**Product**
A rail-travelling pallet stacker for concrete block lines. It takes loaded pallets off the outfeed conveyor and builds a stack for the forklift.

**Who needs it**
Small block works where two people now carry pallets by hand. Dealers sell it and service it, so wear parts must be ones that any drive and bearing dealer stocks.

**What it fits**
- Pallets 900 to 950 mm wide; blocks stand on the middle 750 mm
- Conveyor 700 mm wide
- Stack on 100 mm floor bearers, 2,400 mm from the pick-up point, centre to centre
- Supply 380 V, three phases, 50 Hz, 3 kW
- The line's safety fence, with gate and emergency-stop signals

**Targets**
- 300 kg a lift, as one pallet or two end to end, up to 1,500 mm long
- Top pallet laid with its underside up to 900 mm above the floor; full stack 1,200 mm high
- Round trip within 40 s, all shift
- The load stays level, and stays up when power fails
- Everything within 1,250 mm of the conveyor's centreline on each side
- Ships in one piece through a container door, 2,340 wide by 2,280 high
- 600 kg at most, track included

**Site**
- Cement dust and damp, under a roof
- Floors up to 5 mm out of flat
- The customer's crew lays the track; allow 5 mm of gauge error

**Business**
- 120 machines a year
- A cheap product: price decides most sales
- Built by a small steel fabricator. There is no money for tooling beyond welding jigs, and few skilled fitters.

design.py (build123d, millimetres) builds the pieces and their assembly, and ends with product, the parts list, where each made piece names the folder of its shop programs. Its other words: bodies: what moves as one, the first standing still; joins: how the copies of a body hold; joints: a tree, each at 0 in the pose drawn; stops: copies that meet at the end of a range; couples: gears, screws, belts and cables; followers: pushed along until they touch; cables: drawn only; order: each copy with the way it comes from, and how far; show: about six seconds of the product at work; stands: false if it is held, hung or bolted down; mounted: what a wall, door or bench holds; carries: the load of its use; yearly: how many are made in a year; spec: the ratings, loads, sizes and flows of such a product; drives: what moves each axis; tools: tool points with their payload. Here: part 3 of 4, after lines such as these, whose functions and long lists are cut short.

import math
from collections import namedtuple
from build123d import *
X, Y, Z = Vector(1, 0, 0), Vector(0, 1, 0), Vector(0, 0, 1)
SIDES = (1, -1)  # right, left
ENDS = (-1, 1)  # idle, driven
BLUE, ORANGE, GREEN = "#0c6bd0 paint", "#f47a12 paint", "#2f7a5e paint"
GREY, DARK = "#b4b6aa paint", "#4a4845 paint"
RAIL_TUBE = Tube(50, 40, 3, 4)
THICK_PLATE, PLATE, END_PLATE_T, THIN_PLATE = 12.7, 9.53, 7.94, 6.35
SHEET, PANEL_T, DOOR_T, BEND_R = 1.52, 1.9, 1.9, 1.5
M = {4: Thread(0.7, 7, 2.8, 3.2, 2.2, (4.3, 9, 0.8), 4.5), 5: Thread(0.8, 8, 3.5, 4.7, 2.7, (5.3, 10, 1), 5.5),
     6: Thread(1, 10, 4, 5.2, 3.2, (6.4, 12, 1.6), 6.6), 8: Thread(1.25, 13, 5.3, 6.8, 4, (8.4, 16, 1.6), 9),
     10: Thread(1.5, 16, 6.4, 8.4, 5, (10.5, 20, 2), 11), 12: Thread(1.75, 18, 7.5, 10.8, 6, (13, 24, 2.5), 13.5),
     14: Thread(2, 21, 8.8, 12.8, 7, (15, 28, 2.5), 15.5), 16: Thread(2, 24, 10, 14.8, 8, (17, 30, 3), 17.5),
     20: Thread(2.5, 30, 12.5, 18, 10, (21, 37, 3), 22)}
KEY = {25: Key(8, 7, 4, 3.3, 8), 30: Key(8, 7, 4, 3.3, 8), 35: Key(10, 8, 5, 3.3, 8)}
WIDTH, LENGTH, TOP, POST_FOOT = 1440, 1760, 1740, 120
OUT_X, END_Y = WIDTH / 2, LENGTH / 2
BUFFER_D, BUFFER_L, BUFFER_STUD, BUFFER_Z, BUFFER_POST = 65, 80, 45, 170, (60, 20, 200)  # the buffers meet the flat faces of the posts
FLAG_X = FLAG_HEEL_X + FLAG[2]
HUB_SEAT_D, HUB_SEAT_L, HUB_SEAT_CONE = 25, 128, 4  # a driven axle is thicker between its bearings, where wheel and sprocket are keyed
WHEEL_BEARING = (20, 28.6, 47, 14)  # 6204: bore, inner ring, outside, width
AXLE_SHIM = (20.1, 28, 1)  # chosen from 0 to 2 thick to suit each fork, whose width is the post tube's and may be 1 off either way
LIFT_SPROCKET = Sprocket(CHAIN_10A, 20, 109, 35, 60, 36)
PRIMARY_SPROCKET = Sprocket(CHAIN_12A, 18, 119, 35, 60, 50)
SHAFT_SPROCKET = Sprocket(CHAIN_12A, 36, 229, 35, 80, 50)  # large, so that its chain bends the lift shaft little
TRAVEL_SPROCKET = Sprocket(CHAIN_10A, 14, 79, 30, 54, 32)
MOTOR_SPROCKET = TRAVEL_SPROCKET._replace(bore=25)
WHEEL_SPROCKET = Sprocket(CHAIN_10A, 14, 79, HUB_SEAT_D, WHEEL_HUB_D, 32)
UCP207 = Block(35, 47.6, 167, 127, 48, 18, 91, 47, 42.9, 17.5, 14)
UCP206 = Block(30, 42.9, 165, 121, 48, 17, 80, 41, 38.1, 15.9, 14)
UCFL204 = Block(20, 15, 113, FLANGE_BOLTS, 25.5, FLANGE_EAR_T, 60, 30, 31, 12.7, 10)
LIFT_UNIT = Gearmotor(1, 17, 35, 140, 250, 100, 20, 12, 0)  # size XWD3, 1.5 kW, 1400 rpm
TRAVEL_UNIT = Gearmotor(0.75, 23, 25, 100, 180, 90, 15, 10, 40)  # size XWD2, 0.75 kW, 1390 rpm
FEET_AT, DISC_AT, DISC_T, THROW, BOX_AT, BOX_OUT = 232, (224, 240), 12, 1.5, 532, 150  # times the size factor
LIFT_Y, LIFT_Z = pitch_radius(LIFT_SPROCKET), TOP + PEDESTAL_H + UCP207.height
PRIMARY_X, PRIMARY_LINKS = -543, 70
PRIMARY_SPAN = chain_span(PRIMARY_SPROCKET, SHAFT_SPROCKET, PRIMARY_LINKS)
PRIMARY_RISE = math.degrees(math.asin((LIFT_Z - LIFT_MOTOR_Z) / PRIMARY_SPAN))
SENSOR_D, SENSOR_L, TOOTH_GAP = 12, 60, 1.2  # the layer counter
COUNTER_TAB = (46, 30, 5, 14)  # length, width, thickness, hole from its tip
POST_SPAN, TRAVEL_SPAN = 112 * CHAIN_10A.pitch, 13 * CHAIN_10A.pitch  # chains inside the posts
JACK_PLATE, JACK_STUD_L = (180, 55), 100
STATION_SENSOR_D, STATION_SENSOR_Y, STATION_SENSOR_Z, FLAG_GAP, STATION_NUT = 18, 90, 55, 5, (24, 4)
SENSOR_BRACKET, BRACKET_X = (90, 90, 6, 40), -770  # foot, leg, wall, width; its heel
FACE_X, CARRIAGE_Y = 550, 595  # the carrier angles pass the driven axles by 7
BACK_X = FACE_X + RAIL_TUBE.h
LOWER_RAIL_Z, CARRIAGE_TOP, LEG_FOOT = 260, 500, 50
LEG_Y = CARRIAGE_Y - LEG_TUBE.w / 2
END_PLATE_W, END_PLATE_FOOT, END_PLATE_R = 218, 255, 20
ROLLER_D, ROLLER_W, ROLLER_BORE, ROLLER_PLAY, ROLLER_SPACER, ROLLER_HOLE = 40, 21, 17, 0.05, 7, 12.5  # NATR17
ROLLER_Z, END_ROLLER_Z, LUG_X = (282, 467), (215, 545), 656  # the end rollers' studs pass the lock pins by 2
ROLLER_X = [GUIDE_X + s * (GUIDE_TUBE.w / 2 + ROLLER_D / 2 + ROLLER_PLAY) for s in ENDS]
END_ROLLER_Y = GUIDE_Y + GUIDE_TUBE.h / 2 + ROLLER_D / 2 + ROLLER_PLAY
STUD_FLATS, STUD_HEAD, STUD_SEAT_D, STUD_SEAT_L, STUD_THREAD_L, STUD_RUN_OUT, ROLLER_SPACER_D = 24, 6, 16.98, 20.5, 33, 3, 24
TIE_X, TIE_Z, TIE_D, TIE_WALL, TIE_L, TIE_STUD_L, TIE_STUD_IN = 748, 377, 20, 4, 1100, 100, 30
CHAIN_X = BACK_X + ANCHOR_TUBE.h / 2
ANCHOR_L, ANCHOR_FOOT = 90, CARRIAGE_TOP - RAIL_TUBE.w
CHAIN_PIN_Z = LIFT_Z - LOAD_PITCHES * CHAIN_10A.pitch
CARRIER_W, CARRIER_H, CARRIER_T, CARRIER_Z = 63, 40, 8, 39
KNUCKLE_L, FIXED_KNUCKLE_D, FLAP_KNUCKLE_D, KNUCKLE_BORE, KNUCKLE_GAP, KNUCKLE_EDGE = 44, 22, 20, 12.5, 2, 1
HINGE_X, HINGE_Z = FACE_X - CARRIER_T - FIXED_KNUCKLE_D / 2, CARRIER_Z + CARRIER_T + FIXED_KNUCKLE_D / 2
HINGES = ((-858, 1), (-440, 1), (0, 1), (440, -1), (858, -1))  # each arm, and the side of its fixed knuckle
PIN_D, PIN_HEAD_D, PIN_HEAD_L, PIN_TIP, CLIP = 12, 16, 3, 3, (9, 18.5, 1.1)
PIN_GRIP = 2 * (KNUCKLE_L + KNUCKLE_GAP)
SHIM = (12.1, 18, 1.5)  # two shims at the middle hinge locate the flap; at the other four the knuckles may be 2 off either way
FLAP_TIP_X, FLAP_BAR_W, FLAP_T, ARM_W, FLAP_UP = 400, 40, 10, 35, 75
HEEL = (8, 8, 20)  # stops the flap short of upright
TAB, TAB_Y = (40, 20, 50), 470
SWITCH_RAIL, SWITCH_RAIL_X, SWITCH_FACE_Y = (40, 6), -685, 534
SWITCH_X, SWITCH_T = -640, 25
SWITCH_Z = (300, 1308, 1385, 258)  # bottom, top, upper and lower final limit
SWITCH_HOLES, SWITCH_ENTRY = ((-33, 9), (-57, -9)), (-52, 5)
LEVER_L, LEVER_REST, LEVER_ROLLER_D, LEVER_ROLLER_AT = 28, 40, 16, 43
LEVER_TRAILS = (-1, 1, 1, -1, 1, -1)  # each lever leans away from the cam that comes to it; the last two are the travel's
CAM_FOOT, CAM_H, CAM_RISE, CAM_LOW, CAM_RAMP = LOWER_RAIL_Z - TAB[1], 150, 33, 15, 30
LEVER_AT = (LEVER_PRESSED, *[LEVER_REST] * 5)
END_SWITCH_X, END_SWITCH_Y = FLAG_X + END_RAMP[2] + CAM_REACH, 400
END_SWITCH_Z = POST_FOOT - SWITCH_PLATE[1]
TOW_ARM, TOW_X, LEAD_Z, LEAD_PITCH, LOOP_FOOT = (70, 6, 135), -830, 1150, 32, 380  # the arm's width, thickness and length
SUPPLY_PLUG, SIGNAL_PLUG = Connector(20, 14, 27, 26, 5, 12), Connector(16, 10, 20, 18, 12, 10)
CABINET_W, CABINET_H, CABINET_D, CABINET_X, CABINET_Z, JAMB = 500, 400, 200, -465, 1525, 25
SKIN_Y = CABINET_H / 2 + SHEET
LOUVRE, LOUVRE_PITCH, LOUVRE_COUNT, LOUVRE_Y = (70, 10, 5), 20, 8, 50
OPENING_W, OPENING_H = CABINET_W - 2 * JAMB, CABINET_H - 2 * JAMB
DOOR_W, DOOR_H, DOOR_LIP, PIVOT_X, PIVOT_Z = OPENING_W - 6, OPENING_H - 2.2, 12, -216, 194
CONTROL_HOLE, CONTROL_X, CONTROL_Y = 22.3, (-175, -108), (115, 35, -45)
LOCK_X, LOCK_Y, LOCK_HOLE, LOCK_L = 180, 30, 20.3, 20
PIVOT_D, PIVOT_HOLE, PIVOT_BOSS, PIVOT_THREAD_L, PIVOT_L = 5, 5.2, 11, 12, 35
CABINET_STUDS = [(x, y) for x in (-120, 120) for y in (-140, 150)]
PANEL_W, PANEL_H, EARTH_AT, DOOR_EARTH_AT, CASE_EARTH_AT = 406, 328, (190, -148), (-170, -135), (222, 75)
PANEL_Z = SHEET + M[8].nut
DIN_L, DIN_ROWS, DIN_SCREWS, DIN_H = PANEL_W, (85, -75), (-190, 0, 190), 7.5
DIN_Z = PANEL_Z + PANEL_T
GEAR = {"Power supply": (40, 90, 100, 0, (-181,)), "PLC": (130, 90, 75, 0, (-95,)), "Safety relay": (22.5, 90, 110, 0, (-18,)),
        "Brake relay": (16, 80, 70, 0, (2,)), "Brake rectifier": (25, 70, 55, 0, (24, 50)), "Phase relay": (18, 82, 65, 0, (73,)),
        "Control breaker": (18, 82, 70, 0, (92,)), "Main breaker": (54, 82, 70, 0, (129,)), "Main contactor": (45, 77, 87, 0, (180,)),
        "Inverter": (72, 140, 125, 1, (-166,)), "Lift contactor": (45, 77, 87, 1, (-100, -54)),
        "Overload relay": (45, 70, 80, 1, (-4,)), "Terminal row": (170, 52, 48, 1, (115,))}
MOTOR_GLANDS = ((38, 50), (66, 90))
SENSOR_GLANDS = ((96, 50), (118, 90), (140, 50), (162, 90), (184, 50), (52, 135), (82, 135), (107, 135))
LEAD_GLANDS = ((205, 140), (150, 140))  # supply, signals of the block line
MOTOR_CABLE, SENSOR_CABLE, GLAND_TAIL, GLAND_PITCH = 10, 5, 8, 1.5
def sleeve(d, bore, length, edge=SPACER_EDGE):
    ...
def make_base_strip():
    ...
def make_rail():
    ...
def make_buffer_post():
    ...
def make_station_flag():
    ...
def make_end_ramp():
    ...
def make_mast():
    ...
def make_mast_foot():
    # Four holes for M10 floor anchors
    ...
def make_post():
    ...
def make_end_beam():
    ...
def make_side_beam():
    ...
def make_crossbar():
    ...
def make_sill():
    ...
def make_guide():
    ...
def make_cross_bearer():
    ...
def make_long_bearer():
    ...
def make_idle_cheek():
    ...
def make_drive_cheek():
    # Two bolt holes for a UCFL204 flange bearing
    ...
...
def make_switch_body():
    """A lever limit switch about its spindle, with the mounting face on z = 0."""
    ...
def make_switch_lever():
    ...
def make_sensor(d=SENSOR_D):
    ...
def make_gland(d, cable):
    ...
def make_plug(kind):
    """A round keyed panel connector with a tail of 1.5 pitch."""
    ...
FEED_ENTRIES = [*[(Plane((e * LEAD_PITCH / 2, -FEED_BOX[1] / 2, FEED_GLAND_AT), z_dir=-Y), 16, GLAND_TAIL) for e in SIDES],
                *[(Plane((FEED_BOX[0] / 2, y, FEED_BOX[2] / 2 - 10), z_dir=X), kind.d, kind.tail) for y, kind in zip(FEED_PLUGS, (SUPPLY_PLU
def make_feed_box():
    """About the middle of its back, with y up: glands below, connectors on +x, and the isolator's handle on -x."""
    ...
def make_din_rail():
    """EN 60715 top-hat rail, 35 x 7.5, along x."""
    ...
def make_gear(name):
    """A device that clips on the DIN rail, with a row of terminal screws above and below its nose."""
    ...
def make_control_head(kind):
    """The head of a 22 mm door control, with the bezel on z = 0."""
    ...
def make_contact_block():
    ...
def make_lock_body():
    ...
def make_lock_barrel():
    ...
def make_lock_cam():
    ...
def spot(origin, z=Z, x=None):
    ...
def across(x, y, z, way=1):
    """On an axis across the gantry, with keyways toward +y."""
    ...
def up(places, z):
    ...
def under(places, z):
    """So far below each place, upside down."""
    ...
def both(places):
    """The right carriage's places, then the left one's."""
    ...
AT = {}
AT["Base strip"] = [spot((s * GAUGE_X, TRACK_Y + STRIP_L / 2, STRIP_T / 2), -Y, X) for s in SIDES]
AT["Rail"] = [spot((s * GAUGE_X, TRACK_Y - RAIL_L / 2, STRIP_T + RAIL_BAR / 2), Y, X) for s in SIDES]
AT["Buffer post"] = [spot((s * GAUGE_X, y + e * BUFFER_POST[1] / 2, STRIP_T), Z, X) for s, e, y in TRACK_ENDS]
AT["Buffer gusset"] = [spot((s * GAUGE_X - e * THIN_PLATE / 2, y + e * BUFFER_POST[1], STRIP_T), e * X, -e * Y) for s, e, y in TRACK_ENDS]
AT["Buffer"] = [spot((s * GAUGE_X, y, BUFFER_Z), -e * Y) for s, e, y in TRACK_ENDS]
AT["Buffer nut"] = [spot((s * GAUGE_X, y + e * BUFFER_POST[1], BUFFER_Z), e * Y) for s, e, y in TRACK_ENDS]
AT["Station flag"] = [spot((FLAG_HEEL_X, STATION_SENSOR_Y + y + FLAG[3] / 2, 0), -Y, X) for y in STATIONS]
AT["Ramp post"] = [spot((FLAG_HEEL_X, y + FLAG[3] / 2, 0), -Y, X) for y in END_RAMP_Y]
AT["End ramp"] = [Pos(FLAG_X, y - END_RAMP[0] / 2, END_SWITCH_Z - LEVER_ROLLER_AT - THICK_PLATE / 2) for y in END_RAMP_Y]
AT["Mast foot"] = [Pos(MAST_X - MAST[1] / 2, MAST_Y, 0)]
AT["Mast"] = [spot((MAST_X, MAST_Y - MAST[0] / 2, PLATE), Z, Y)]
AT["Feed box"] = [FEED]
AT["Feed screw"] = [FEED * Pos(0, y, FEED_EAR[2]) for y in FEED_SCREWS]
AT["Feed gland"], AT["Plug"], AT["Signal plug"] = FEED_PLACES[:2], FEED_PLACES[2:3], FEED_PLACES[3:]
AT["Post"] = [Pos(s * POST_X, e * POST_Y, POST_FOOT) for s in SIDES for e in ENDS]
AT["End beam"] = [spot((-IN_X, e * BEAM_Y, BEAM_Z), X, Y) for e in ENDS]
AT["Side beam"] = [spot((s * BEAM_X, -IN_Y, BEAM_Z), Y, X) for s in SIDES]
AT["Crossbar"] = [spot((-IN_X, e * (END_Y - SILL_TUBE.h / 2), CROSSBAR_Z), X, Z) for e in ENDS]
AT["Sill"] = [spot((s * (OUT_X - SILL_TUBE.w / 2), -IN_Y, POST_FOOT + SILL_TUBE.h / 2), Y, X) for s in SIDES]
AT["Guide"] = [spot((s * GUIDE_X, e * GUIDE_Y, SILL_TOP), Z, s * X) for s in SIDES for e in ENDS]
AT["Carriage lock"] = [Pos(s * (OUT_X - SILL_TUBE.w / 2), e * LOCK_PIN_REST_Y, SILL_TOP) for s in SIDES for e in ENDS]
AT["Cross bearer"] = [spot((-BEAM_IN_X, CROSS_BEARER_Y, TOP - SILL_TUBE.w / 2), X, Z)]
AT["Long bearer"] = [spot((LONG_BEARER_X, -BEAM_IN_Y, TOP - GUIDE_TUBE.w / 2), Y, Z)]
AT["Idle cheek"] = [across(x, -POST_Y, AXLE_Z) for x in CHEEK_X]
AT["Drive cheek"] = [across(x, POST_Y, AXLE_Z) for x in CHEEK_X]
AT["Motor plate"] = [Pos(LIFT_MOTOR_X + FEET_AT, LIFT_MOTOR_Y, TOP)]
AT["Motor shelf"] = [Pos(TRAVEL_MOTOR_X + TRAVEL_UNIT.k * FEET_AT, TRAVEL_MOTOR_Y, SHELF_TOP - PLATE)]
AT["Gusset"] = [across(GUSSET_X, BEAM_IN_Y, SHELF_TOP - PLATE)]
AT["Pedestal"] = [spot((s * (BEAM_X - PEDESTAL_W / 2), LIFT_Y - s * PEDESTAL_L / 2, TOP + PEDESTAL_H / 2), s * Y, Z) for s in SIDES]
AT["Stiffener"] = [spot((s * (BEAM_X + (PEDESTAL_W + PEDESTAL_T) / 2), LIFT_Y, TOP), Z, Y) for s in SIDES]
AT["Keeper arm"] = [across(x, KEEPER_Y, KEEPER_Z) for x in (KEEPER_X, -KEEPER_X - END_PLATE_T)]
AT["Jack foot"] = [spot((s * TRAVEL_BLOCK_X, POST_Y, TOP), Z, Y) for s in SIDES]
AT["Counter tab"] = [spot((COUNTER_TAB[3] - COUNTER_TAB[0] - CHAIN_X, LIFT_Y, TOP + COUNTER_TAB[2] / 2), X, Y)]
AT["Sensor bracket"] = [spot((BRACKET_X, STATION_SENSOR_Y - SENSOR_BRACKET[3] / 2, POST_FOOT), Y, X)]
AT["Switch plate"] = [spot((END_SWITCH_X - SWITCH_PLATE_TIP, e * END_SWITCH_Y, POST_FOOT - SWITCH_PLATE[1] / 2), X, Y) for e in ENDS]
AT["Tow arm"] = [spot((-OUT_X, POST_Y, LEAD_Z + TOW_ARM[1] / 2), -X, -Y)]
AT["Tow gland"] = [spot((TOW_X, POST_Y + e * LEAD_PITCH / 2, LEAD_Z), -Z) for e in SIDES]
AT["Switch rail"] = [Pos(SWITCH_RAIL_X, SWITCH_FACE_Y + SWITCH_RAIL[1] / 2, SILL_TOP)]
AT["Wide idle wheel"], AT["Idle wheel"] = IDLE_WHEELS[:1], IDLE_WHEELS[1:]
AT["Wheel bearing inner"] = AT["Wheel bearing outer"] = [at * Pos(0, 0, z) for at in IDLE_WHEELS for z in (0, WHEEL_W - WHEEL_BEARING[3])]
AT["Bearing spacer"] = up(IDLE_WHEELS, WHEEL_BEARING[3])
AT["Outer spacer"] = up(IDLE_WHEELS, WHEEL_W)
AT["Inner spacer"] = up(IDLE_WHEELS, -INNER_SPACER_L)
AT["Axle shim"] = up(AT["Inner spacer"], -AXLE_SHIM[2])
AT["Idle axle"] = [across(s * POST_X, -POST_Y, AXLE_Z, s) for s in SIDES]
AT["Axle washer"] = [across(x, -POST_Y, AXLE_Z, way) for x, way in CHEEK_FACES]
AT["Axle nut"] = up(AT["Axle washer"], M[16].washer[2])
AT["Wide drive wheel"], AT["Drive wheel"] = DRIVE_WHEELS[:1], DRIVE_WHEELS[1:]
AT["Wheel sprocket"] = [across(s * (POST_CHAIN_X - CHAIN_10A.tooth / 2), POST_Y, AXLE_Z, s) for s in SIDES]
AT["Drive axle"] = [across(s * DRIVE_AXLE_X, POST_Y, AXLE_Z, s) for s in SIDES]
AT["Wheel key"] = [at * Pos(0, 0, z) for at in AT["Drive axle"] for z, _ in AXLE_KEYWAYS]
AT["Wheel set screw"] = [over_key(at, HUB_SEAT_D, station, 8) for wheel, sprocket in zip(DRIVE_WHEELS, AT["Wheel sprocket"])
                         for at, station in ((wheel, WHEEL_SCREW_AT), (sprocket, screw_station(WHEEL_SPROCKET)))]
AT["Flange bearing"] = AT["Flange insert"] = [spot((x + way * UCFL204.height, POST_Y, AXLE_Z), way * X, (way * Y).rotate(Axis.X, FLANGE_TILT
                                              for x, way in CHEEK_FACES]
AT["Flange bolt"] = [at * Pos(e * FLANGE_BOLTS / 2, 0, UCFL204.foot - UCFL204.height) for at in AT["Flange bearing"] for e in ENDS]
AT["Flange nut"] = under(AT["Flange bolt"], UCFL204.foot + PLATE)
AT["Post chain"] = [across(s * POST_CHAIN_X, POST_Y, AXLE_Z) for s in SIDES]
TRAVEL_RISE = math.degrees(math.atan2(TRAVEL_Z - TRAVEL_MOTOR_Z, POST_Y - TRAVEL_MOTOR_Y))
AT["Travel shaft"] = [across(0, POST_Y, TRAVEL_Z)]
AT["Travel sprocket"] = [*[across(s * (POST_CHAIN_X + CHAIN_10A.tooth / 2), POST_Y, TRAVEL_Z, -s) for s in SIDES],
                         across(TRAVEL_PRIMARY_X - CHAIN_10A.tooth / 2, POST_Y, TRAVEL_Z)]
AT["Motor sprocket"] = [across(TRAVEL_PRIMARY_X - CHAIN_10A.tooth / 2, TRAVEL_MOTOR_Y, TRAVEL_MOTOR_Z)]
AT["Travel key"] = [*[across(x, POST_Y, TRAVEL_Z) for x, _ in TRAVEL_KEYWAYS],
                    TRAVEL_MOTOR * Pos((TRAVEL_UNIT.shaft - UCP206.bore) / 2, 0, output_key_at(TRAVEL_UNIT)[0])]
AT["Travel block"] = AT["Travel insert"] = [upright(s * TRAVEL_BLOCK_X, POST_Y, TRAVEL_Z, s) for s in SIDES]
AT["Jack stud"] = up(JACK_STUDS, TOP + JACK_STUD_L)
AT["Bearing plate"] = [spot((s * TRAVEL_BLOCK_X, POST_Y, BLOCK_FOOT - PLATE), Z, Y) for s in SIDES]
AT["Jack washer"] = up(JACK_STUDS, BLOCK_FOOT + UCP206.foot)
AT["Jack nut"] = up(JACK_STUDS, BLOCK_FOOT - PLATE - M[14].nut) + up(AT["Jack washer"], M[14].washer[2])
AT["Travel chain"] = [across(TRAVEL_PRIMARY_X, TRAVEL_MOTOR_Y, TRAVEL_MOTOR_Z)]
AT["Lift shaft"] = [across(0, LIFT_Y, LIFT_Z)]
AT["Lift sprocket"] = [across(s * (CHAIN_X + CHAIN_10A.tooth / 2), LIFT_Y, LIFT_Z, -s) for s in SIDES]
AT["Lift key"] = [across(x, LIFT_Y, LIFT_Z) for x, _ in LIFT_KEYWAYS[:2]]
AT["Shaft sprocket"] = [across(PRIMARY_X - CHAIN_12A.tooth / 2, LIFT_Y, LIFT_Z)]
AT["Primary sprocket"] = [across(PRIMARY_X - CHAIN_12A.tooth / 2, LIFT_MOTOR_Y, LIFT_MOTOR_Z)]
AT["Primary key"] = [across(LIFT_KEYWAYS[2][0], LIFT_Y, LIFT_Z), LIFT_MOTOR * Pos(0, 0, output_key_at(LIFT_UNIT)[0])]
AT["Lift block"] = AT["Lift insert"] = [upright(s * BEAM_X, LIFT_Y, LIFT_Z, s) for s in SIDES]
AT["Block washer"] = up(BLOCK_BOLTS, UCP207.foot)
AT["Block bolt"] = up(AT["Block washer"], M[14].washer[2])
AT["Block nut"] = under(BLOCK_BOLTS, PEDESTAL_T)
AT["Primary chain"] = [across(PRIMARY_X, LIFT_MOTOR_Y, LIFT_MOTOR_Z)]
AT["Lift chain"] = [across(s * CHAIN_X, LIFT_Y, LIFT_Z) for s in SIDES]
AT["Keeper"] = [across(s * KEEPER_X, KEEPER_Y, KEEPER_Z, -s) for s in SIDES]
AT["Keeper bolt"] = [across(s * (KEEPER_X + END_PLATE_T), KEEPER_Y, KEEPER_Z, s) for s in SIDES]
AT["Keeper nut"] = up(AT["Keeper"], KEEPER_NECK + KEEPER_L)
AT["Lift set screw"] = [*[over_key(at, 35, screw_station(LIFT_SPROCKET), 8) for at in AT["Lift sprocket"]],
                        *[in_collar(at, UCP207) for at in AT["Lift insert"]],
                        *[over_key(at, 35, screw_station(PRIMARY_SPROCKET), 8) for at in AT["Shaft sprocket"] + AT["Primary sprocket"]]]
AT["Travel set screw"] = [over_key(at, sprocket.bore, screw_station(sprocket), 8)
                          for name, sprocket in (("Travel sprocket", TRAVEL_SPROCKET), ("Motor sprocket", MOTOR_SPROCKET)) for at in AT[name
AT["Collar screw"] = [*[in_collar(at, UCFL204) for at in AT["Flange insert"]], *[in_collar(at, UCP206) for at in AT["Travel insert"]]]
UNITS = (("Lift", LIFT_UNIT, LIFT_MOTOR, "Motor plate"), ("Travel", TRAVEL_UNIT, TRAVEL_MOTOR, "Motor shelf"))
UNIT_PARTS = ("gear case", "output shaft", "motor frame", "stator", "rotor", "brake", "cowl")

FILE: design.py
for axis, unit, at, seat in UNITS:
    AT.update({f"{axis} {part}": [at] for part in UNIT_PARTS})
    AT[f"{axis} cycloid disc"] = [at * Rot(0, 0, turn) * Pos(unit.k * THROW, 0, unit.k * z) for turn, z in zip((0, 180), DISC_AT)]
    AT[f"{axis} output bearing"] = [at * Pos(0, 0, unit.k * z) for z in (88, 150)]
    AT[f"{axis} motor bearing"] = [at * Pos(0, 0, unit.k * z) for z in (335, 575)]
    feet = [AT[seat][0] * Pos(x, y) for x, y in foot_holes(unit)]
    AT[f"{axis} foot bolt"] = up(feet, PLATE + unit.foot)
    AT[f"{axis} foot washer"] = up(feet, -M[unit.bolt].washer[2])
    AT[f"{axis} foot nut"] = under(AT[f"{axis} foot washer"], 0)

# Carriages
RAIL_X = FACE_X + RAIL_TUBE.h / 2
AT["Carriage rail"] = both([spot((RAIL_X, -CARRIAGE_Y, z), Y, Z) for z in (LOWER_RAIL_Z + RAIL_TUBE.w / 2, CARRIAGE_TOP - RAIL_TUBE.w / 2)])
AT["Upright"] = both([spot((RAIL_X, 0, LOWER_RAIL_Z + RAIL_TUBE.w), Z, Y)])
AT["Drop leg"] = both([spot((RAIL_X, y, LEG_FOOT), Z, Y) for y in (-LEG_Y, 0, LEG_Y)])
AT["End plate"] = both([spot((FACE_X, y, END_PLATE_FOOT), -Y, X) for y in (-CARRIAGE_Y, CARRIAGE_Y + END_PLATE_T)])
LUGS = [(e, v, z) for e in ENDS for v, z in zip(ENDS, END_ROLLER_Z)]
AT["Roller lug"] = both([spot((LUG_X + PLATE * (e != v), e * END_ROLLER_Y, z), e * v * X, e * Y) for e, v, z in LUGS])
AT["Chain anchor"] = both([spot((CHAIN_X, 0, ANCHOR_FOOT), Z, Y)])
AT["Carrier angle"] = both([spot((FACE_X, -END_Y, CARRIER_Z), Y, -X)])
ROLLER_STACK = ROLLER_W + ROLLER_SPACER
ROLLERS = [*[(spot((x, e * (CARRIAGE_Y - ROLLER_STACK), z), e * Y), END_PLATE_T, e) for e in ENDS for x in ROLLER_X for z in ROLLER_Z],
           *[(spot((LUG_X + PLATE + ROLLER_STACK, e * END_ROLLER_Y, z), -X), PLATE, e) for e, v, z in LUGS]]
AT["Roller stud"] = AT["Roller race"] = AT["Roller tyre"] = both([at for at, _, _ in ROLLERS])
AT["Roller spacer"] = up(AT["Roller stud"], ROLLER_W)
AT["Roller nut"] = both([at * Pos(0, 0, ROLLER_STACK + wall) for at, wall, _ in ROLLERS])
AT["Tie rod"] = both([spot((TIE_X, -TIE_L / 2, TIE_Z), Y)])
AT["Tie stud"] = both([spot((TIE_X, e * (TIE_L / 2 - TIE_STUD_IN + TIE_STUD_L), TIE_Z), e * Y) for e in ENDS])
AT["Tie nut"] = both([spot((TIE_X, e * y, TIE_Z), e * Y) for y in (CARRIAGE_Y - M[12].nut, CARRIAGE_Y + END_PLATE_T) for e in ENDS])
AT["Chain tongue"] = both([across(CHAIN_X - THICK_PLATE / 2, 0, CHAIN_PIN_Z)])
AT["Striker tab"] = [spot((-RAIL_X, e * TAB_Y - TAB[2] / 2, LOWER_RAIL_Z - TAB[1] / 2), Y, X) for e in ENDS]
AT["Switch cam"] = [spot((-BACK_X, SWITCH_FACE_Y - LEVER_ROLLER_AT - PLATE / 2, CAM_FOOT), Y, -X)]

# Flaps
FLAP_Z = CARRIER_Z + CARRIER_T + FLAP_T / 2
AT["Hinge pin"] = AT["Fixed knuckle"] = both([spot((HINGE_X, y + side * (1.5 * KNUCKLE_L + KNUCKLE_GAP), HINGE_Z), -side * Y, -Z) for y, side in HINGES])
AT["Flap knuckle"] = up(AT["Fixed knuckle"], KNUCKLE_L + KNUCKLE_GAP)
AT["Pin clip"] = up(AT["Hinge pin"], PIN_GRIP + (PIN_GROOVE_W - CLIP[2]) / 2)
AT["Hinge shim"] = [AT["Hinge pin"][k] * Pos(0, 0, z) for k in (2, 2 + len(HINGES)) for z in (KNUCKLE_L, PIN_GRIP - SHIM[2])]
AT["Flap bar"] = both([spot((FLAP_TIP_X + FLAP_BAR_W / 2, -END_Y, FLAP_Z), Y, X)])
AT["Flap arm"] = both([spot((FLAP_TIP_X + FLAP_BAR_W, y, FLAP_Z), X, Y) for y, _ in HINGES])
HEEL_IN = FIXED_KNUCKLE_D / 2 - HEEL[0]
HEEL_RAISED = spot((HEEL_IN + HEEL[0] / 2, -HEEL[2] / 2, math.sqrt((FLAP_KNUCKLE_D / 2) ** 2 - HEEL_IN ** 2) + HEEL[1] / 2), Y, X)
AT["Flap heel"] = both([Pos(HINGE_X, y, HINGE_Z) * Rot(0, -FLAP_UP, 0) * HEEL_RAISED for y, _ in HINGES[1:-1]])

# Switches and sensors
AT["Limit switch"] = [*[spot((SWITCH_X, SWITCH_FACE_Y, z), -Y, X) for z in SWITCH_Z],
                      *[spot((END_SWITCH_X, e * END_SWITCH_Y, END_SWITCH_Z), -Z, -X) for e in ENDS]]
AT["Switch lever"] = [at * Rot(0, 0, way * lean) for at, way, lean in zip(AT["Limit switch"], LEVER_TRAILS, LEVER_AT)]
AT["Switch screw"] = [at * Pos(u, v, SWITCH_T) for at in AT["Limit switch"] for u, v in SWITCH_HOLES]
COUNTER_FACE = LIFT_Z - LIFT_SPROCKET.tip / 2 - TOOTH_GAP
AT["Sensor"] = [spot((-CHAIN_X, LIFT_Y, COUNTER_FACE), -Z)]
AT["Sensor nut"] = [Pos(-CHAIN_X, LIFT_Y, z) for z in (TOP - M[12].thin, TOP + COUNTER_TAB[2])]
AT["Station sensor"] = [across(FLAG_X + FLAG_GAP, STATION_SENSOR_Y, STATION_SENSOR_Z)]
AT["Station nut"] = [across(x, STATION_SENSOR_Y, STATION_SENSOR_Z) for x in (BRACKET_X + SENSOR_BRACKET[2], BRACKET_X - STATION_NUT[1])]

# Cabinet
CABINET = spot((CABINET_X, END_Y, CABINET_Z), Y, -X)
CONTROLS = [(x, y) for y in CONTROL_Y for x in CONTROL_X]
CASE_STUD = spot((CASE_EARTH_AT[0], -CABINET_H / 2, CASE_EARTH_AT[1]), Y)
IN_CABINET = {
    "Cabinet shell": [Pos()],
    "Louvre filter": [spot((s * (CABINET_W / 2 - SHEET), LOUVRE_Y, CABINET_D / 2), -s * X, Z) for s in SIDES],
    "Door": [Pos(0, 0, CABINET_D)],
    "Door gasket": [Pos(0, 0, CABINET_D - DOOR_T)],
    "Pivot screw": [spot((PIVOT_X, e * SKIN_Y, PIVOT_Z), e * Y) for e in ENDS],
    "Pivot washer": [spot((PIVOT_X, e * OPENING_H / 2, PIVOT_Z), -e * Y) for e in ENDS],
    "Lock body": [Pos(LOCK_X, LOCK_Y, CABINET_D)],
    "Lock barrel": [Pos(LOCK_X, LOCK_Y, CABINET_D)],
    "Lock nut": [spot((LOCK_X, LOCK_Y, CABINET_D - DOOR_T), -Z)],
    "Lock cam": [Pos(LOCK_X, LOCK_Y, CABINET_D - LOCK_L - 2) * Rot(0, 0, 90)],  # upright while open, so that its weight keeps it locked
    "Lock screw": [spot((LOCK_X, LOCK_Y, CABINET_D - LOCK_L - 2), -Z)],
    "Stop button": [Pos(*CONTROLS[0], CABINET_D)],
    "Start button": [Pos(*CONTROLS[1], CABINET_D)],
    "Selector": [Pos(*CONTROLS[k], CABINET_D) for k in (2, 3)],
    "Release selector": [Pos(*CONTROLS[5], CABINET_D)],
    "Emergency stop": [Pos(*CONTROLS[4], CABINET_D)],
    "Contact block": [Pos(x, y, CABINET_D - DOOR_T) for x, y in CONTROLS],
    "Cabinet stud": [Pos(x, y) for x, y in CABINET_STUDS],
    "Cabinet nut": [Pos(x, y, z) for z in (SHEET, DIN_Z) for x, y in CABINET_STUDS],
    "Mounting panel": [Pos(0, 0, PANEL_Z)],
    "DIN rail": [Pos(0, y, DIN_Z) for y in DIN_ROWS],
    "DIN screw": [Pos(x, y, DIN_Z + 1) for x, y in PANEL_THREADS],
    "DIN nut": [spot((x, y, PANEL_Z), -Z) for x, y in PANEL_THREADS],
    "Case stud": [CASE_STUD],
    "Earth stud": [Pos(*EARTH_AT, PANEL_Z)],
    "Door stud": [spot((*DOOR_EARTH_AT, CABINET_D - DOOR_T), -Z)],
    "Earth nut": [Pos(*EARTH_AT, DIN_Z), spot((*DOOR_EARTH_AT, CABINET_D - DOOR_T), -Z), CASE_STUD],
    **{name: [Pos(x, DIN_ROWS[row], DIN_Z) for x in places] for name, (_, _, _, row, places) in GEAR.items()},
}
ENTRIES = (("Motor gland", MOTOR_GLANDS), ("Sensor gland", SENSOR_GLANDS), ("Lead gland", LEAD_GLANDS))
for entry, places in ENTRIES:
    IN_CABINET[entry] = [spot((x, -SKIN_Y, z), -Y) for x, z in places]
    IN_CABINET[f"{entry} nut"] = [spot((x, -CABINET_H / 2, z), Y) for x, z in places]
AT.update({name: [CABINET * at for at in places] for name, places in IN_CABINET.items()})


def placed(name, piece):
    return [at * piece for at in AT[name]]


if __name__ == "__main__":
    lock_10, lock_12 = make_lock_nut(10), make_lock_nut(12)
    nut_12, thin_12, thin_16, lock_16 = make_nut(12), make_nut(12, True), make_nut(16, True), make_lock_nut(16)
    button, selector, pan_screw = make_control_head("button"), make_control_head("selector"), make_screw(4, 6, 8, 3.1, 2.5)
    flag, gusset, gland = make_station_flag(), make_gusset(), make_gland(16, MOTOR_CABLE)
    assembly = Compound(children=[
        *placed("Base strip", make_base_strip()),  # Base strip
        *placed("Rail", make_rail()),  # Rail
        *placed("Buffer post", make_buffer_post()),  # Buffer post
        *placed("Buffer gusset", gusset),  # Buffer gusset
        *placed("Station flag", flag),  # Station flag
        *placed("Ramp post", flag),  # Ramp post
        *placed("End ramp", make_end_ramp()),  # End ramp
        *placed("Mast foot", make_mast_foot()),  # Mast foot
        *placed("Mast", make_mast()),  # Mast
        *placed("Post", make_post()),  # Post
        *placed("End beam", make_end_beam()),  # End beam
        *placed("Side beam", make_side_beam()),  # Side beam
        *placed("Crossbar", make_crossbar()),  # Crossbar
        *placed("Sill", make_sill()),  # Sill
        *placed("Guide", make_guide()),  # Guide
        *placed("Cross bearer", make_cross_bearer()),  # Cross bearer
        *placed("Long bearer", make_long_bearer()),  # Long bearer
        *placed("Idle cheek", make_idle_cheek()),  # Idle cheek
        *placed("Drive cheek", make_drive_cheek()),  # Drive cheek
        *placed("Motor plate", make_motor_plate()),  # Motor plate
        *placed("Motor shelf", make_motor_shelf()),  # Motor shelf
        *placed("Gusset", gusset),  # Gusset
        *placed("Pedestal", make_pedestal()),  # Pedestal
        *placed("Stiffener", make_stiffener()),  # Stiffener
        *placed("Keeper arm", make_keeper_arm()),  # Keeper arm
        *placed("Keeper", make_keeper()),  # Keeper
        *placed("Jack foot", make_jack_foot()),  # Jack foot
        *placed("Bearing plate", make_bearing_plate()),  # Bearing plate
        *placed("Counter tab", make_counter_tab()),  # Counter tab
        *placed("Sensor bracket", make_sensor_bracket()),  # Sensor bracket
        *placed("Switch rail", make_switch_rail()),  # Switch rail
        *placed("Switch plate", make_switch_plate()),  # Switch plate
        *placed("Tow arm", make_tow_arm()),  # Tow arm
        *placed("Idle wheel", make_idle_wheel()),  # Idle wheel
        *placed("Wide idle wheel", make_wide_idle_wheel()),  # Wide idle wheel
        *placed("Idle axle", make_idle_axle()),  # Idle axle
        *placed("Bearing spacer", make_bearing_spacer()),  # Bearing spacer
        *placed("Outer spacer", make_outer_spacer()),  # Outer spacer
        *placed("Inner spacer", make_inner_spacer()),  # Inner spacer
        *placed("Drive wheel", make_drive_wheel()),  # Drive wheel
        *placed("Wide drive wheel", make_wide_drive_wheel()),  # Wide drive wheel
        *placed("Drive axle", make_drive_axle()),  # Drive axle
        *placed("Wheel sprocket", make_wheel_sprocket()),  # Wheel sprocket
        *placed("Travel shaft", make_travel_shaft()),  # Travel shaft
        *placed("Travel sprocket", make_travel_sprocket()),  # Travel sprocket
        *placed("Motor sprocket", make_motor_sprocket()),  # Motor sprocket
        *placed("Lift shaft", make_lift_shaft()),  # Lift shaft
        *placed("Lift sprocket", make_lift_sprocket()),  # Lift sprocket
        *placed("Primary sprocket", make_primary_sprocket()),  # Primary sprocket
        *placed("Shaft sprocket", make_shaft_sprocket()),  # Shaft sprocket
        *placed("Carriage rail", make_carriage_rail()),  # Carriage rail
        *placed("Upright", make_upright()),  # Upright
        *placed("Drop leg", make_drop_leg()),  # Drop leg
        *placed("End plate", make_end_plate()),  # End plate
        *placed("Roller lug", make_roller_lug()),  # Roller lug
        *placed("Roller stud", make_roller_stud()),  # Roller stud
        *placed("Roller spacer", make_roller_spacer()),  # Roller spacer
        *placed("Tie rod", make_tie_rod()),  # Tie rod
        *placed("Chain anchor", make_chain_anchor()),  # Chain anchor
        *placed("Chain tongue", make_chain_tongue()),  # Chain tongue
        *placed("Striker tab", make_striker_tab()),  # Striker tab
        *placed("Switch cam", make_switch_cam()),  # Switch cam
        *placed("Carrier angle", make_carrier_angle()),  # Carrier angle
        *placed("Fixed knuckle", make_fixed_knuckle()),  # Fixed knuckle
        *placed("Flap knuckle", make_flap_knuckle()),  # Flap knuckle
        *placed("Hinge pin", make_hinge_pin()),  # Hinge pin
        *placed("Flap bar", make_flap_bar()),  # Flap bar
        *placed("Flap arm", make_flap_arm()),  # Flap arm
        *placed("Flap heel", make_flap_heel()),  # Flap heel
        *placed("Cabinet shell", make_cabinet_shell()),  # Cabinet shell
        *placed("Door", make_door()),  # Door
        *placed("Door gasket", make_door_gasket()),  # Door gasket
        *placed("Louvre filter", make_louvre_filter()),  # Louvre filter
        *placed("Mounting panel", make_mounting_panel()),  # Mounting panel
        *placed("Lift gear case", make_gear_case(LIFT_UNIT)),  # Lift gear case
        *placed("Lift output shaft", make_output_shaft(LIFT_UNIT)),  # Lift output shaft
        *placed("Lift cycloid disc", make_cycloid_disc(LIFT_UNIT)),  # Lift cycloid disc
        *placed("Lift motor frame", make_motor_frame(LIFT_UNIT)),  # Lift motor frame
        *placed("Lift stator", make_stator(LIFT_UNIT)),  # Lift stator
        *placed("Lift rotor", make_rotor(LIFT_UNIT)),  # Lift rotor
        *placed("Lift brake", make_brake(LIFT_UNIT)),  # Lift brake
        *placed("Lift cowl", make_cowl(LIFT_UNIT)),  # Lift cowl
        *placed("Lift output bearing", make_output_bearing(LIFT_UNIT)),  # Lift output bearing
        *placed("Lift motor bearing", make_motor_bearing(LIFT_UNIT)),  # Lift motor bearing
        *placed("Travel gear case", make_gear_case(TRAVEL_UNIT)),  # Travel gear case
        *placed("Travel output shaft", make_output_shaft(TRAVEL_UNIT)),  # Travel output shaft
        *placed("Travel cycloid disc", make_cycloid_disc(TRAVEL_UNIT)),  # Travel cycloid disc
        *placed("Travel motor frame", make_motor_frame(TRAVEL_UNIT)),  # Travel motor frame
        *placed("Travel stator", make_stator(TRAVEL_UNIT)),  # Travel stator
        *placed("Travel rotor", make_rotor(TRAVEL_UNIT)),  # Travel rotor
        *placed("Travel brake", make_brake(TRAVEL_UNIT)),  # Travel brake
        *placed("Travel cowl", make_cowl(TRAVEL_UNIT)),  # Travel cowl
        *placed("Travel output bearing", make_output_bearing(TRAVEL_UNIT)),  # Travel output bearing
        *placed("Travel motor bearing", make_motor_bearing(TRAVEL_UNIT)),  # Travel motor bearing
        *placed("Lift chain", make_lift_chain()),  # Lift chain
        *placed("Primary chain", make_chain_loop(PRIMARY_SPROCKET, SHAFT_SPROCKET, PRIMARY_SPAN, PRIMARY_RISE)),  # Primary chain
        *placed("Travel chain", make_chain_loop(MOTOR_SPROCKET, TRAVEL_SPROCKET, TRAVEL_SPAN, TRAVEL_RISE)),  # Travel chain
        *placed("Post chain", make_chain_loop(WHEEL_SPROCKET, TRAVEL_SPROCKET, POST_SPAN, 90)),  # Post chain
        *placed("Lift block", make_pillow_block(UCP207)),  # Lift block
        *placed("Lift insert", make_insert(UCP207)),  # Lift insert
        *placed("Travel block", make_pillow_block(UCP206)),  # Travel block
        *placed("Travel insert", make_insert(UCP206)),  # Travel insert
        *placed("Flange bearing", make_flange_bearing()),  # Flange bearing
        *placed("Flange insert", make_insert(UCFL204)),  # Flange insert
        *placed("Wheel bearing inner", sleeve(WHEEL_BEARING[1], WHEEL_BEARING[0], WHEEL_BEARING[3], 0)),  # Wheel bearing inner
        *placed("Wheel bearing outer", sleeve(WHEEL_BEARING[2], WHEEL_BEARING[1] + 0.1, WHEEL_BEARING[3], 0.3)),  # Wheel bearing outer
        *placed("Roller race", make_roller_race()),  # Roller race

        *placed("Roller tyre", make_roller_tyre()),  # Roller tyre
        *placed("Roller nut", lock_12),  # Roller nut
        *placed("Tie stud", shank(12, TIE_STUD_L)),  # Tie stud
        *placed("Tie nut", nut_12),  # Tie nut
        *placed("Pin clip", make_clip()),  # Pin clip
        *placed("Carriage lock", make_carriage_lock()),  # Carriage lock
        *placed("Hinge shim", sleeve(SHIM[1], SHIM[0], SHIM[2], 0)),  # Hinge shim
        *placed("Buffer", make_buffer()),  # Buffer
        *placed("Buffer nut", lock_16),  # Buffer nut
        *placed("Axle shim", sleeve(AXLE_SHIM[1], AXLE_SHIM[0], AXLE_SHIM[2], 0)),  # Axle shim
        *placed("Axle washer", make_washer(16)),  # Axle washer
        *placed("Axle nut", lock_16),  # Axle nut
        *placed("Wheel key", make_key(HUB_SEAT_D, WHEEL_KEY_L)),  # Wheel key
        *placed("Wheel set screw", make_set_screw(8, 8)),  # Wheel set screw
        *placed("Flange bolt", make_bolt(10, 35)),  # Flange bolt
        *placed("Flange nut", lock_10),  # Flange nut
        *placed("Collar screw", make_set_screw(6, 6)),  # Collar screw
        *placed("Travel key", make_key(30, TRAVEL_KEY_L)),  # Travel key
        *placed("Travel set screw", make_set_screw(8, 8)),  # Travel set screw
        *placed("Jack stud", shank(14, JACK_STUD_L)),  # Jack stud
        *placed("Jack washer", make_washer(14)),  # Jack washer
        *placed("Jack nut", make_nut(14)),  # Jack nut
        *placed("Travel foot bolt", make_bolt(10, 40)),  # Travel foot bolt
        *placed("Travel foot washer", make_washer(10)),  # Travel foot washer
        *placed("Travel foot nut", lock_10),  # Travel foot nut
        *placed("Lift key", make_key(35, LIFT_KEY_L)),  # Lift key
        *placed("Primary key", make_key(35, PRIMARY_KEY_L)),  # Primary key
        *placed("Lift set screw", make_set_screw(8, 8)),  # Lift set screw
        *placed("Block bolt", make_bolt(14, 45)),  # Block bolt
        *placed("Block washer", make_washer(14)),  # Block washer
        *placed("Block nut", make_lock_nut(14)),  # Block nut
        *placed("Keeper bolt", make_bolt(10, 55)),  # Keeper bolt
        *placed("Keeper nut", lock_10),  # Keeper nut
        *placed("Lift foot bolt", make_bolt(12, 50)),  # Lift foot bolt
        *placed("Lift foot washer", make_washer(12)),  # Lift foot washer
        *placed("Lift foot nut", lock_12),  # Lift foot nut
        *placed("Limit switch", make_switch_body()),  # Limit switch
        *placed("Switch lever", make_switch_lever()),  # Switch lever
        *placed("Switch screw", make_screw(4, 30, 7, 4, 3)),  # Switch screw
        *placed("Sensor", make_sensor()),  # Sensor
        *placed("Sensor nut", thin_12),  # Sensor nut
        *placed("Station sensor", make_sensor(STATION_SENSOR_D)),  # Station sensor
        *placed("Station nut", hexagon(*STATION_NUT, STATION_SENSOR_D)),  # Station nut
        *placed("Cabinet stud", make_stud(8, 25)),  # Cabinet stud
        *placed("Cabinet nut", make_nut(8)),  # Cabinet nut
        *placed("Pivot screw", make_pivot_screw()),  # Pivot screw
        *placed("Pivot washer", make_washer(5)),  # Pivot washer
        *placed("Lock body", make_lock_body()),  # Lock body
        *placed("Lock barrel", make_lock_barrel()),  # Lock barrel
        *placed("Lock nut", make_nut(20, True)),  # Lock nut
        *placed("Lock cam", make_lock_cam()),  # Lock cam
        *placed("Lock screw", pan_screw),  # Lock screw
        *placed("Stop button", button),  # Stop button
        *placed("Start button", button),  # Start button
        *placed("Selector", selector),  # Selector
        *placed("Release selector", selector),  # Release selector
        *placed("Emergency stop", make_control_head("mushroom")),  # Emergency stop
        *placed("Contact block", make_contact_block()),  # Contact block
        *placed("DIN rail", make_din_rail()),  # DIN rail
        *placed("DIN screw", pan_screw),  # DIN screw
        *placed("DIN nut", make_clinch_nut(4)),  # DIN nut
        *placed("Case stud", make_stud(6, 16)),  # Case stud
        *placed("Earth stud", make_stud(6, 16)),  # Earth stud
        *placed("Door stud", make_stud(6, 16)),  # Door stud
        *placed("Earth nut", make_nut(6)),  # Earth nut
        *placed("Power supply", make_gear("Power supply")),  # Power supply
        *placed("PLC", make_gear("PLC")),  # PLC
        *placed("Safety relay", make_gear("Safety relay")),  # Safety relay
        *placed("Phase relay", make_gear("Phase relay")),  # Phase relay
        *placed("Brake relay", make_gear("Brake relay")),  # Brake relay
        *placed("Brake rectifier", make_gear("Brake rectifier")),  # Brake rectifier
        *placed("Control breaker", make_gear("Control breaker")),  # Control breaker
        *placed("Main breaker", make_gear("Main breaker")),  # Main breaker
        *placed("Main contactor", make_gear("Main contactor")),  # Main contactor
        *placed("Inverter", make_gear("Inverter")),  # Inverter
        *placed("Lift contactor", make_gear("Lift contactor")),  # Lift contactor
        *placed("Overload relay", make_gear("Overload relay")),  # Overload relay
        *placed("Terminal row", make_gear("Terminal row")),  # Terminal row
        *placed("Motor gland", gland),  # Motor gland
        *placed("Motor gland nut", thin_16),  # Motor gland nut
        *placed("Sensor gland", make_gland(12, SENSOR_CABLE)),  # Sensor gland
        *placed("Sensor gland nut", thin_12),  # Sensor gland nut
        *placed("Lead gland", gland),  # Lead gland
        *placed("Lead gland nut", thin_16),  # Lead gland nut
        *placed("Tow gland", gland),  # Tow gland
        *placed("Feed gland", gland),  # Feed gland
        *placed("Feed box", make_feed_box()),  # Feed box
        *placed("Feed screw", make_screw(5, 10, 8.5, 5, 4)),  # Feed screw
        *placed("Plug", make_plug(SUPPLY_PLUG)),  # Plug
        *placed("Signal plug", make_plug(SIGNAL_PLUG)),  # Signal plug
    ])

# ================================================================ the product
def every(*names):
    return [f"{name}-{k + 1}" for name in names for k in range(len(AT[name]))]


def some(name, *numbers):
    return [f"{name}-{k}" for k in numbers]


def side(k, *names):
    """The copies on the right (0) or the left (1)."""
    return [copy for name in names for copy in every(name)[k * len(AT[name]) // 2:(k + 1) * len(AT[name]) // 2]]


def place_of(copy):
    name, _, number = copy.rpartition("-")
    return AT[name][int(number) - 1]


def axis_of(copy):
    return Plane(place_of(copy)).z_dir


def thread(d, start, end, male=False, pitch=None):
    return {"male": male, "d": d, "pitch": pitch or M[d].pitch, "from": list(start), "to": list(end)}


def made(material, finish, *names):
    return {name: {"folder": name.lower().replace(" ", "_"), "material": material, "finish": finish} for name in names}


def bought(what, finish, *names, **more):
    return {name: {"bought": what, "finish": finish, **more} for name in names}


S235, C45, DC01, ZINC, BLACK = "mild steel S235", "steel C45", "steel DC01", "zinc steel", "blackened steel"
LIFT_MOTOR_NAME = "cycloidal reducer 17:1 with brake motor 380 V 1.5 kW 1400 rpm, brake 20 N m"
TRAVEL_MOTOR_NAME = "cycloidal reducer 23:1 with brake motor 380 V 0.75 kW 1390 rpm, brake 7.5 N m"
# Parts of a gearmotor: finish, material, grams in the lift unit, grams in the travel unit
UNIT_MASS = {"gear case": (GREEN, "cast iron", 19000, 8200), "output shaft": ("steel", C45, 3900, 1700), "cycloid disc": ("steel", C45, 1100, 470),
             "output bearing": ("steel", C45, 370, 160), "motor frame": (GREEN, "cast iron", 11000, 5800), "stator": ("copper", "copper", 8000, 4200),
             "rotor": ("steel", C45, 5600, 2900), "motor bearing": ("steel", C45, 130, 70), "brake": (BLACK, S235, 2800, 1500), "cowl": (GREEN, DC01, 600, 330)}


def insert_thread(block):
    d, _, at = insert_screw(block)
    return [thread(d, (0, block.ring / 2, at), (0, block.bore / 2, at))]


PIECES = {
    **made(S235, DARK, "Base strip", "Rail", "Buffer post", "Station flag", "End ramp", "Mast foot", "Mast"),
    "Ramp post": {"folder": "station_flag", "material": S235, "finish": DARK},
    "Buffer gusset": {"folder": "gusset", "material": S235, "finish": DARK},
    **made(S235, BLUE, "Post", "End beam", "Side beam", "Crossbar", "Sill", "Cross bearer", "Long bearer", "Idle cheek", "Drive cheek", "Motor plate",
           "Motor shelf", "Gusset", "Jack foot", "Counter tab", "Sensor bracket", "Switch plate", "Tow arm", "Outer spacer", "Inner spacer"),
    **made(S235, ORANGE, "Guide", "Pedestal", "Stiffener", "Keeper arm", "Keeper", "Bearing plate", "Switch rail", "Carriage rail", "Upright", "Drop leg",
           "End plate", "Roller lug", "Roller spacer", "Tie rod", "Chain anchor", "Chain tongue", "Striker tab", "Switch cam", "Carrier angle", "Fixed knuckle",
           "Flap knuckle", "Flap bar", "Flap arm", "Flap heel"),
    **made(S235, BLACK, "Bearing spacer"),
    **made(C45, BLUE, "Idle wheel", "Wide idle wheel", "Drive wheel", "Wide drive wheel", "Idle axle", "Drive axle"),
    **made(C45, ORANGE, "Lift shaft", "Travel shaft", "Roller stud", "Hinge pin", "Lift sprocket", "Travel sprocket", "Motor sprocket"),
    **made(C45, BLACK, "Primary sprocket", "Wheel sprocket"),
    **made(DC01, ZINC, "Mounting panel"),
    # The enclosure comes with its door, gasket, hinge screws, lock and earth studs; the maker punches the holes for glands and controls
    **bought("case of a steel rainproof enclosure 500 x 400 x 200", GREY, "Cabinet shell", material=DC01,
             threads=[thread(6, (PIVOT_X, e * SKIN_Y, PIVOT_Z), (PIVOT_X, e * (SKIN_Y - PIVOT_THREAD_L - 3), PIVOT_Z)) for e in ENDS]),
    **bought("door of a steel rainproof enclosure 500 x 400 x 200", GREY, "Door", material=DC01),
    **bought("self-adhesive EPDM foam gasket 8 x 8", "black rubber", "Door gasket", material="foam"),
    **bought("filter mat G3, 90 x 170 x 5", "white felt", "Louvre filter", material="felt", grams=5),
    **bought("hinge screw M6 x 35 with a plain end of 5", ZINC, "Pivot screw", material=C45, threads=[thread(6, (0, 0, 0), (0, 0, -PIVOT_THREAD_L), True)]),
    **{f"{axis} {part}": {"bought": what, "finish": row[0], "material": row[1], "grams": row[2 + k]}
       for k, (axis, what) in enumerate((("Lift", LIFT_MOTOR_NAME), ("Travel", TRAVEL_MOTOR_NAME))) for part, row in UNIT_MASS.items()},
    **bought("roller chain ISO 606 10A-1, 117 links, open, and a connecting link with spring clip", "steel", "Lift chain", material=C45, grams=1900),
    **bought(f"roller chain ISO 606 12A-1, {PRIMARY_LINKS} links", BLACK, "Primary chain", material=C45, grams=2000),
    **bought("sprocket ISO 606 12A-1, 36 hardened teeth, bore 35 H7 with keyway and M8 set screw hole", BLACK, "Shaft sprocket", material=C45,
             threads=[thread(8, *[(r, 0, screw_station(SHAFT_SPROCKET)) for r in (SHAFT_SPROCKET.hub / 2, SHAFT_SPROCKET.bore / 2 + KEY[35].hub)])]),
    **bought("roller chain ISO 606 10A-1, 40 links", ORANGE, "Travel chain", material=C45, grams=640),
    **bought("roller chain ISO 606 10A-1, 238 links", ORANGE, "Post chain", material=C45, grams=3800),
    **bought("pillow block bearing UCP207", ORANGE, "Lift block", material="cast iron", grams=1300),
    **bought("pillow block bearing UCP207", ORANGE, "Lift insert", material="bearing steel 100Cr6", grams=300, threads=insert_thread(UCP207)),
    **bought("pillow block bearing UCP206", ORANGE, "Travel block", material="cast iron", grams=1050),
    **bought("pillow block bearing UCP206", ORANGE, "Travel insert", material="bearing steel 100Cr6", grams=200, threads=insert_thread(UCP206)),
    **bought("flange bearing UCFL204", BLUE, "Flange bearing", material="cast iron", grams=350),
    **bought("flange bearing UCFL204", BLUE, "Flange insert", material="bearing steel 100Cr6", grams=100, threads=insert_thread(UCFL204)),
    **bought("ball bearing 6204-2RS, 20 x 47 x 14", "steel", "Wheel bearing inner", material="bearing steel 100Cr6", grams=30),
    **bought("ball bearing 6204-2RS, 20 x 47 x 14", "steel", "Wheel bearing outer", material="bearing steel 100Cr6", grams=80),
    **bought("track roller bearing NATR17-PP, 17 x 40 x 21", ORANGE, "Roller race", material="bearing steel 100Cr6", grams=35),
    **bought("track roller bearing NATR17-PP, 17 x 40 x 21", ORANGE, "Roller tyre", material="bearing steel 100Cr6", grams=110),
    **bought("ISO7040 M12", ORANGE, "Roller nut"),
    **bought("ISO4032 M12", ORANGE, "Tie nut"),  # tie and jack nuts stand in pairs that lock each other
    **bought("ISO4032 M14", ORANGE, "Jack nut"),
    **bought("ROD M12x100", ORANGE, "Tie stud"),
    **bought("ROD M14x100", ORANGE, "Jack stud"),
    **bought("ISO4762 M5x10", ZINC, "Feed screw"),
    **bought("DIN6799 9", ORANGE, "Pin clip"),
    **bought("detent pin to drawing, steel C45, 12 x 47 with spring balls and a solid grip 15 x 45", ZINC, "Carriage lock", material=C45),
    **bought("shim ring DIN 988 12 x 18 x 1.5", ORANGE, "Hinge shim", material=DC01),
    **bought("rubber buffer 65 x 80 with M16 stud", "black rubber", "Buffer", material="rubber", grams=420, threads=[thread(16, (0, 0, 0), (0, 0, -BUFFER_STUD), True)]),
    **bought("ISO7040 M16", ZINC, "Buffer nut"),
    **bought("ISO4032 M8", ZINC, "Cabinet nut"),
    **bought("shim ring DIN 988 20 x 28 x 1", "steel", "Axle shim", material=DC01),
    **bought("ISO7089 M16", BLUE, "Axle washer"),
    **bought("ISO7040 M16", BLUE, "Axle nut"),
    **bought("parallel key DIN 6885 A 8 x 7 x 28", "steel", "Wheel key", "Travel key", material=C45),
    **bought("parallel key DIN 6885 A 10 x 8 x 32", "steel", "Lift key", material=C45),
    **bought("parallel key DIN 6885 A 10 x 8 x 45", "steel", "Primary key", material=C45),
    **bought("ISO4026 M8x8", BLACK, "Wheel set screw"),  # all set screws go in with thread locker
    **bought("ISO4026 M6x6", BLACK, "Collar screw"),
    **bought("ISO4026 M8x8", BLACK, "Travel set screw", "Lift set screw"),
    **bought("ISO4017 M10x35", BLUE, "Flange bolt"),
    **bought("ISO4017 M10x40", ZINC, "Travel foot bolt"),
    **bought("ISO7089 M10", BLUE, "Travel foot washer"),
    **bought("ISO7040 M10", BLUE, "Travel foot nut", "Flange nut"),
    **bought("ISO4017 M12x50", ZINC, "Lift foot bolt"),
    **bought("ISO7089 M12", BLUE, "Lift foot washer"),
    **bought("ISO7040 M12", BLUE, "Lift foot nut"),
    **bought("ISO4017 M14x45", ORANGE, "Block bolt"),
    **bought("ISO7089 M14", ORANGE, "Block washer", "Jack washer"),
    **bought("ISO7040 M14", ORANGE, "Block nut"),
    **bought("ISO4017 M10x55", ORANGE, "Keeper bolt"),
    **bought("ISO7040 M10", ORANGE, "Keeper nut"),
    **bought("roller lever limit switch, 24 V 5 A, 2 NC, IP65", ORANGE, "Limit switch", material="zinc", grams=130),
    **bought("roller lever limit switch, 24 V 5 A, 2 NC, IP65", ORANGE, "Switch lever", material="zinc", grams=30),
    **bought("ISO4762 M4x30", ORANGE, "Switch screw"),
    **bought("inductive sensor M12, 24 V PNP, 4 mm", "nickel", "Sensor", material="brass C360", grams=30, threads=[thread(12, (0, 0, 0), (0, 0, SENSOR_L - 8), True, 1)]),
    **bought("ISO4035 M12x1", ZINC, "Sensor nut"),
    **bought("inductive sensor M18, 24 V PNP, 12 mm", "nickel", "Station sensor", material="brass C360", grams=60,
             threads=[thread(STATION_SENSOR_D, (0, 0, 0), (0, 0, SENSOR_L - 8), True, 1)]),
    **bought("sensor nut M18 x 1", "nickel", "Station nut", material="brass C360", threads=[thread(STATION_SENSOR_D, (0, 0, 0), (0, 0, STATION_NUT[1]), pitch=1)]),
    **bought("weld stud ISO 13918 M8 x 25", "steel", "Cabinet stud", material=S235, threads=[thread(8, (0, 0, 1), (0, 0, 25), True)]),
    **bought("CLINCH M4", ZINC, "DIN nut"),
    **bought("NYLON M5", "white plastic", "Pivot washer"),
    **bought("quarter-turn cam lock M20", "chrome", "Lock body", material="zinc", threads=[thread(20, (0, 0, 0), (0, 0, 3 - LOCK_L), True, 1.5)]),
    **bought("quarter-turn cam lock M20", "chrome", "Lock barrel", material="zinc", threads=[thread(4, (0, 0, -LOCK_L - 1.8), (0, 0, 10 - LOCK_L))]),
    **bought("lock cam 32 mm", ZINC, "Lock cam", material=DC01),
    **bought("ISO4035 M20x1.5", ZINC, "Lock nut"),
    **bought("ISO7045 M4x6", ZINC, "Lock screw", "DIN screw"),
    **bought("push button head 22 mm, red", "#d8232e plastic", "Stop button", grams=20),
    **bought("push button head 22 mm, green", "#159a55 plastic", "Start button", grams=20),
    **bought("selector head 22 mm, three positions", "black plastic", "Selector", grams=25),
    **bought("selector head 22 mm, spring return", "black plastic", "Release selector", grams=25),
    **bought("emergency stop head 22 mm, latching", "#d8232e plastic", "Emergency stop", grams=40),
    **bought("contact block with clamp collar, 24 V 6 A, 2 NO + 2 NC", "black plastic", "Contact block", grams=40),
    **bought(f"DIN rail EN 60715 35 x 7.5, {DIN_L} long", ZINC, "DIN rail", material=DC01),
    **bought("STUD M6x16", ZINC, "Earth stud"),
    **bought("weld stud ISO 13918 M6 x 16", "steel", "Door stud", "Case stud", material=S235, threads=[thread(6, (0, 0, 0), (0, 0, 16), True)]),
    **bought("ISO4032 M6", ZINC, "Earth nut"),
    **bought("DIN rail power supply 220 V to 24 V 2.5 A", "#8f9aa5 plastic", "Power supply", grams=330),
    **bought("PLC 24 V, 16 inputs, 14 relay outputs", "#d9d8cf plastic", "PLC", grams=550),
    **bought("safety relay 24 V, two channels, monitored reset, 3 NO + 1 NC 6 A", "#e8c820 plastic", "Safety relay", grams=200),
    **bought("phase failure and sequence relay 380 V, contact 5 A", "#d9d8cf plastic", "Phase relay", grams=80),
    **bought("relay, coil 24 V, contacts 250 V 8 A", "#e0a53a plastic", "Brake relay", grams=70),
    **bought("brake rectifier 220 V to 99 V 1 A, with varistor for DC switching", "black plastic", "Brake rectifier", grams=60),
    **bought("circuit breaker 1-pole 220 V C4", "white plastic", "Control breaker", grams=110),
    **bought("circuit breaker and isolator 3-pole 380 V D16", "white plastic", "Main breaker", grams=340),
    **bought("contactor 380 V 18 A, coil 24 V, 1 NC mirror contact", "#c9ccd0 plastic", "Main contactor", grams=490),
    **bought("frequency inverter 380 V 0.75 kW 2.5 A, with safe torque off", "#33363b plastic", "Inverter", grams=1100),
    **bought("contactor 380 V 12 A, coil 24 V, interlocked, 1 NO + 2 NC auxiliary contacts", "#c9ccd0 plastic", "Lift contactor", grams=480),
    **bought("thermal overload relay 380 V 2.5 to 4 A, 1 NC + 1 NO", "#55585c plastic", "Overload relay", grams=170),
    **bought("terminal row 32 x 2.5 mm2, two tiers, 500 V 24 A, with earth terminals", "#a7abae plastic", "Terminal row", grams=300),
    **bought("GLAND M16", "black plastic", "Motor gland", "Lead gland", "Tow gland", "Feed gland"),
    **bought("ISO4035 M16x1.5", ZINC, "Motor gland nut", "Lead gland nut"),
    **bought("GLAND M12", "black plastic", "Sensor gland"),
    **bought("ISO4035 M12x1.5", ZINC, "Sensor gland nut"),
    **bought("junction box IP65 with terminals and a lockable 3-pole isolator 380 V 20 A", GREY, "Feed box", material="aluminium A380", grams=1100,
             threads=[thread(d, at.origin, at.origin - at.z_dir * (tail + 2), pitch=GLAND_PITCH) for at, d, tail in FEED_ENTRIES]),
    **{name: {"bought": what, "finish": "nickel", "material": "zinc", "grams": grams, "threads": [thread(kind.d, (0, 0, 0), (0, 0, -kind.tail), True, GLAND_PITCH)]}
       for name, what, kind, grams in (("Plug", "panel connector M20, 5-pole, 500 V 20 A, leading earth pin", SUPPLY_PLUG, 70),
                                       ("Signal plug", "panel connector M16, 12-pole, 60 V 3 A", SIGNAL_PLUG, 30))},
}
PIECES["Roller stud"]["threads"] = [thread(12, (0, 0, STUD_SEAT_L + STUD_RUN_OUT), (0, 0, STUD_SEAT_L + STUD_THREAD_L), True)]
PIECES["Tow arm"]["threads"] = [thread(d, at, Vector(at) + way * TOW_ARM[1], pitch=GLAND_PITCH) for at, way, d in TOW_HOLES]

# ---------------------------------------------------------------- bodies
TRACK = ("Base strip", "Rail", "Buffer post", "Buffer gusset", "Station flag", "Ramp post", "End ramp", "Buffer", "Buffer nut",
         "Mast foot", "Mast", "Feed box", "Feed screw", "Feed gland", "Plug", "Signal plug")
CARRIAGE = ("Carriage rail", "Upright", "Drop leg", "End plate", "Roller lug", "Chain anchor", "Carrier angle", "Fixed knuckle", "Hinge pin", "Pin clip",
            "Roller stud", "Roller race", "Roller spacer", "Roller nut", "Tie rod", "Tie stud", "Tie nut", "Chain tongue", "Hinge shim")
FLAP = ("Flap bar", "Flap arm", "Flap knuckle", "Flap heel")
HANDS, LIFTS = ("right", "left"), ("lift", "left lift")
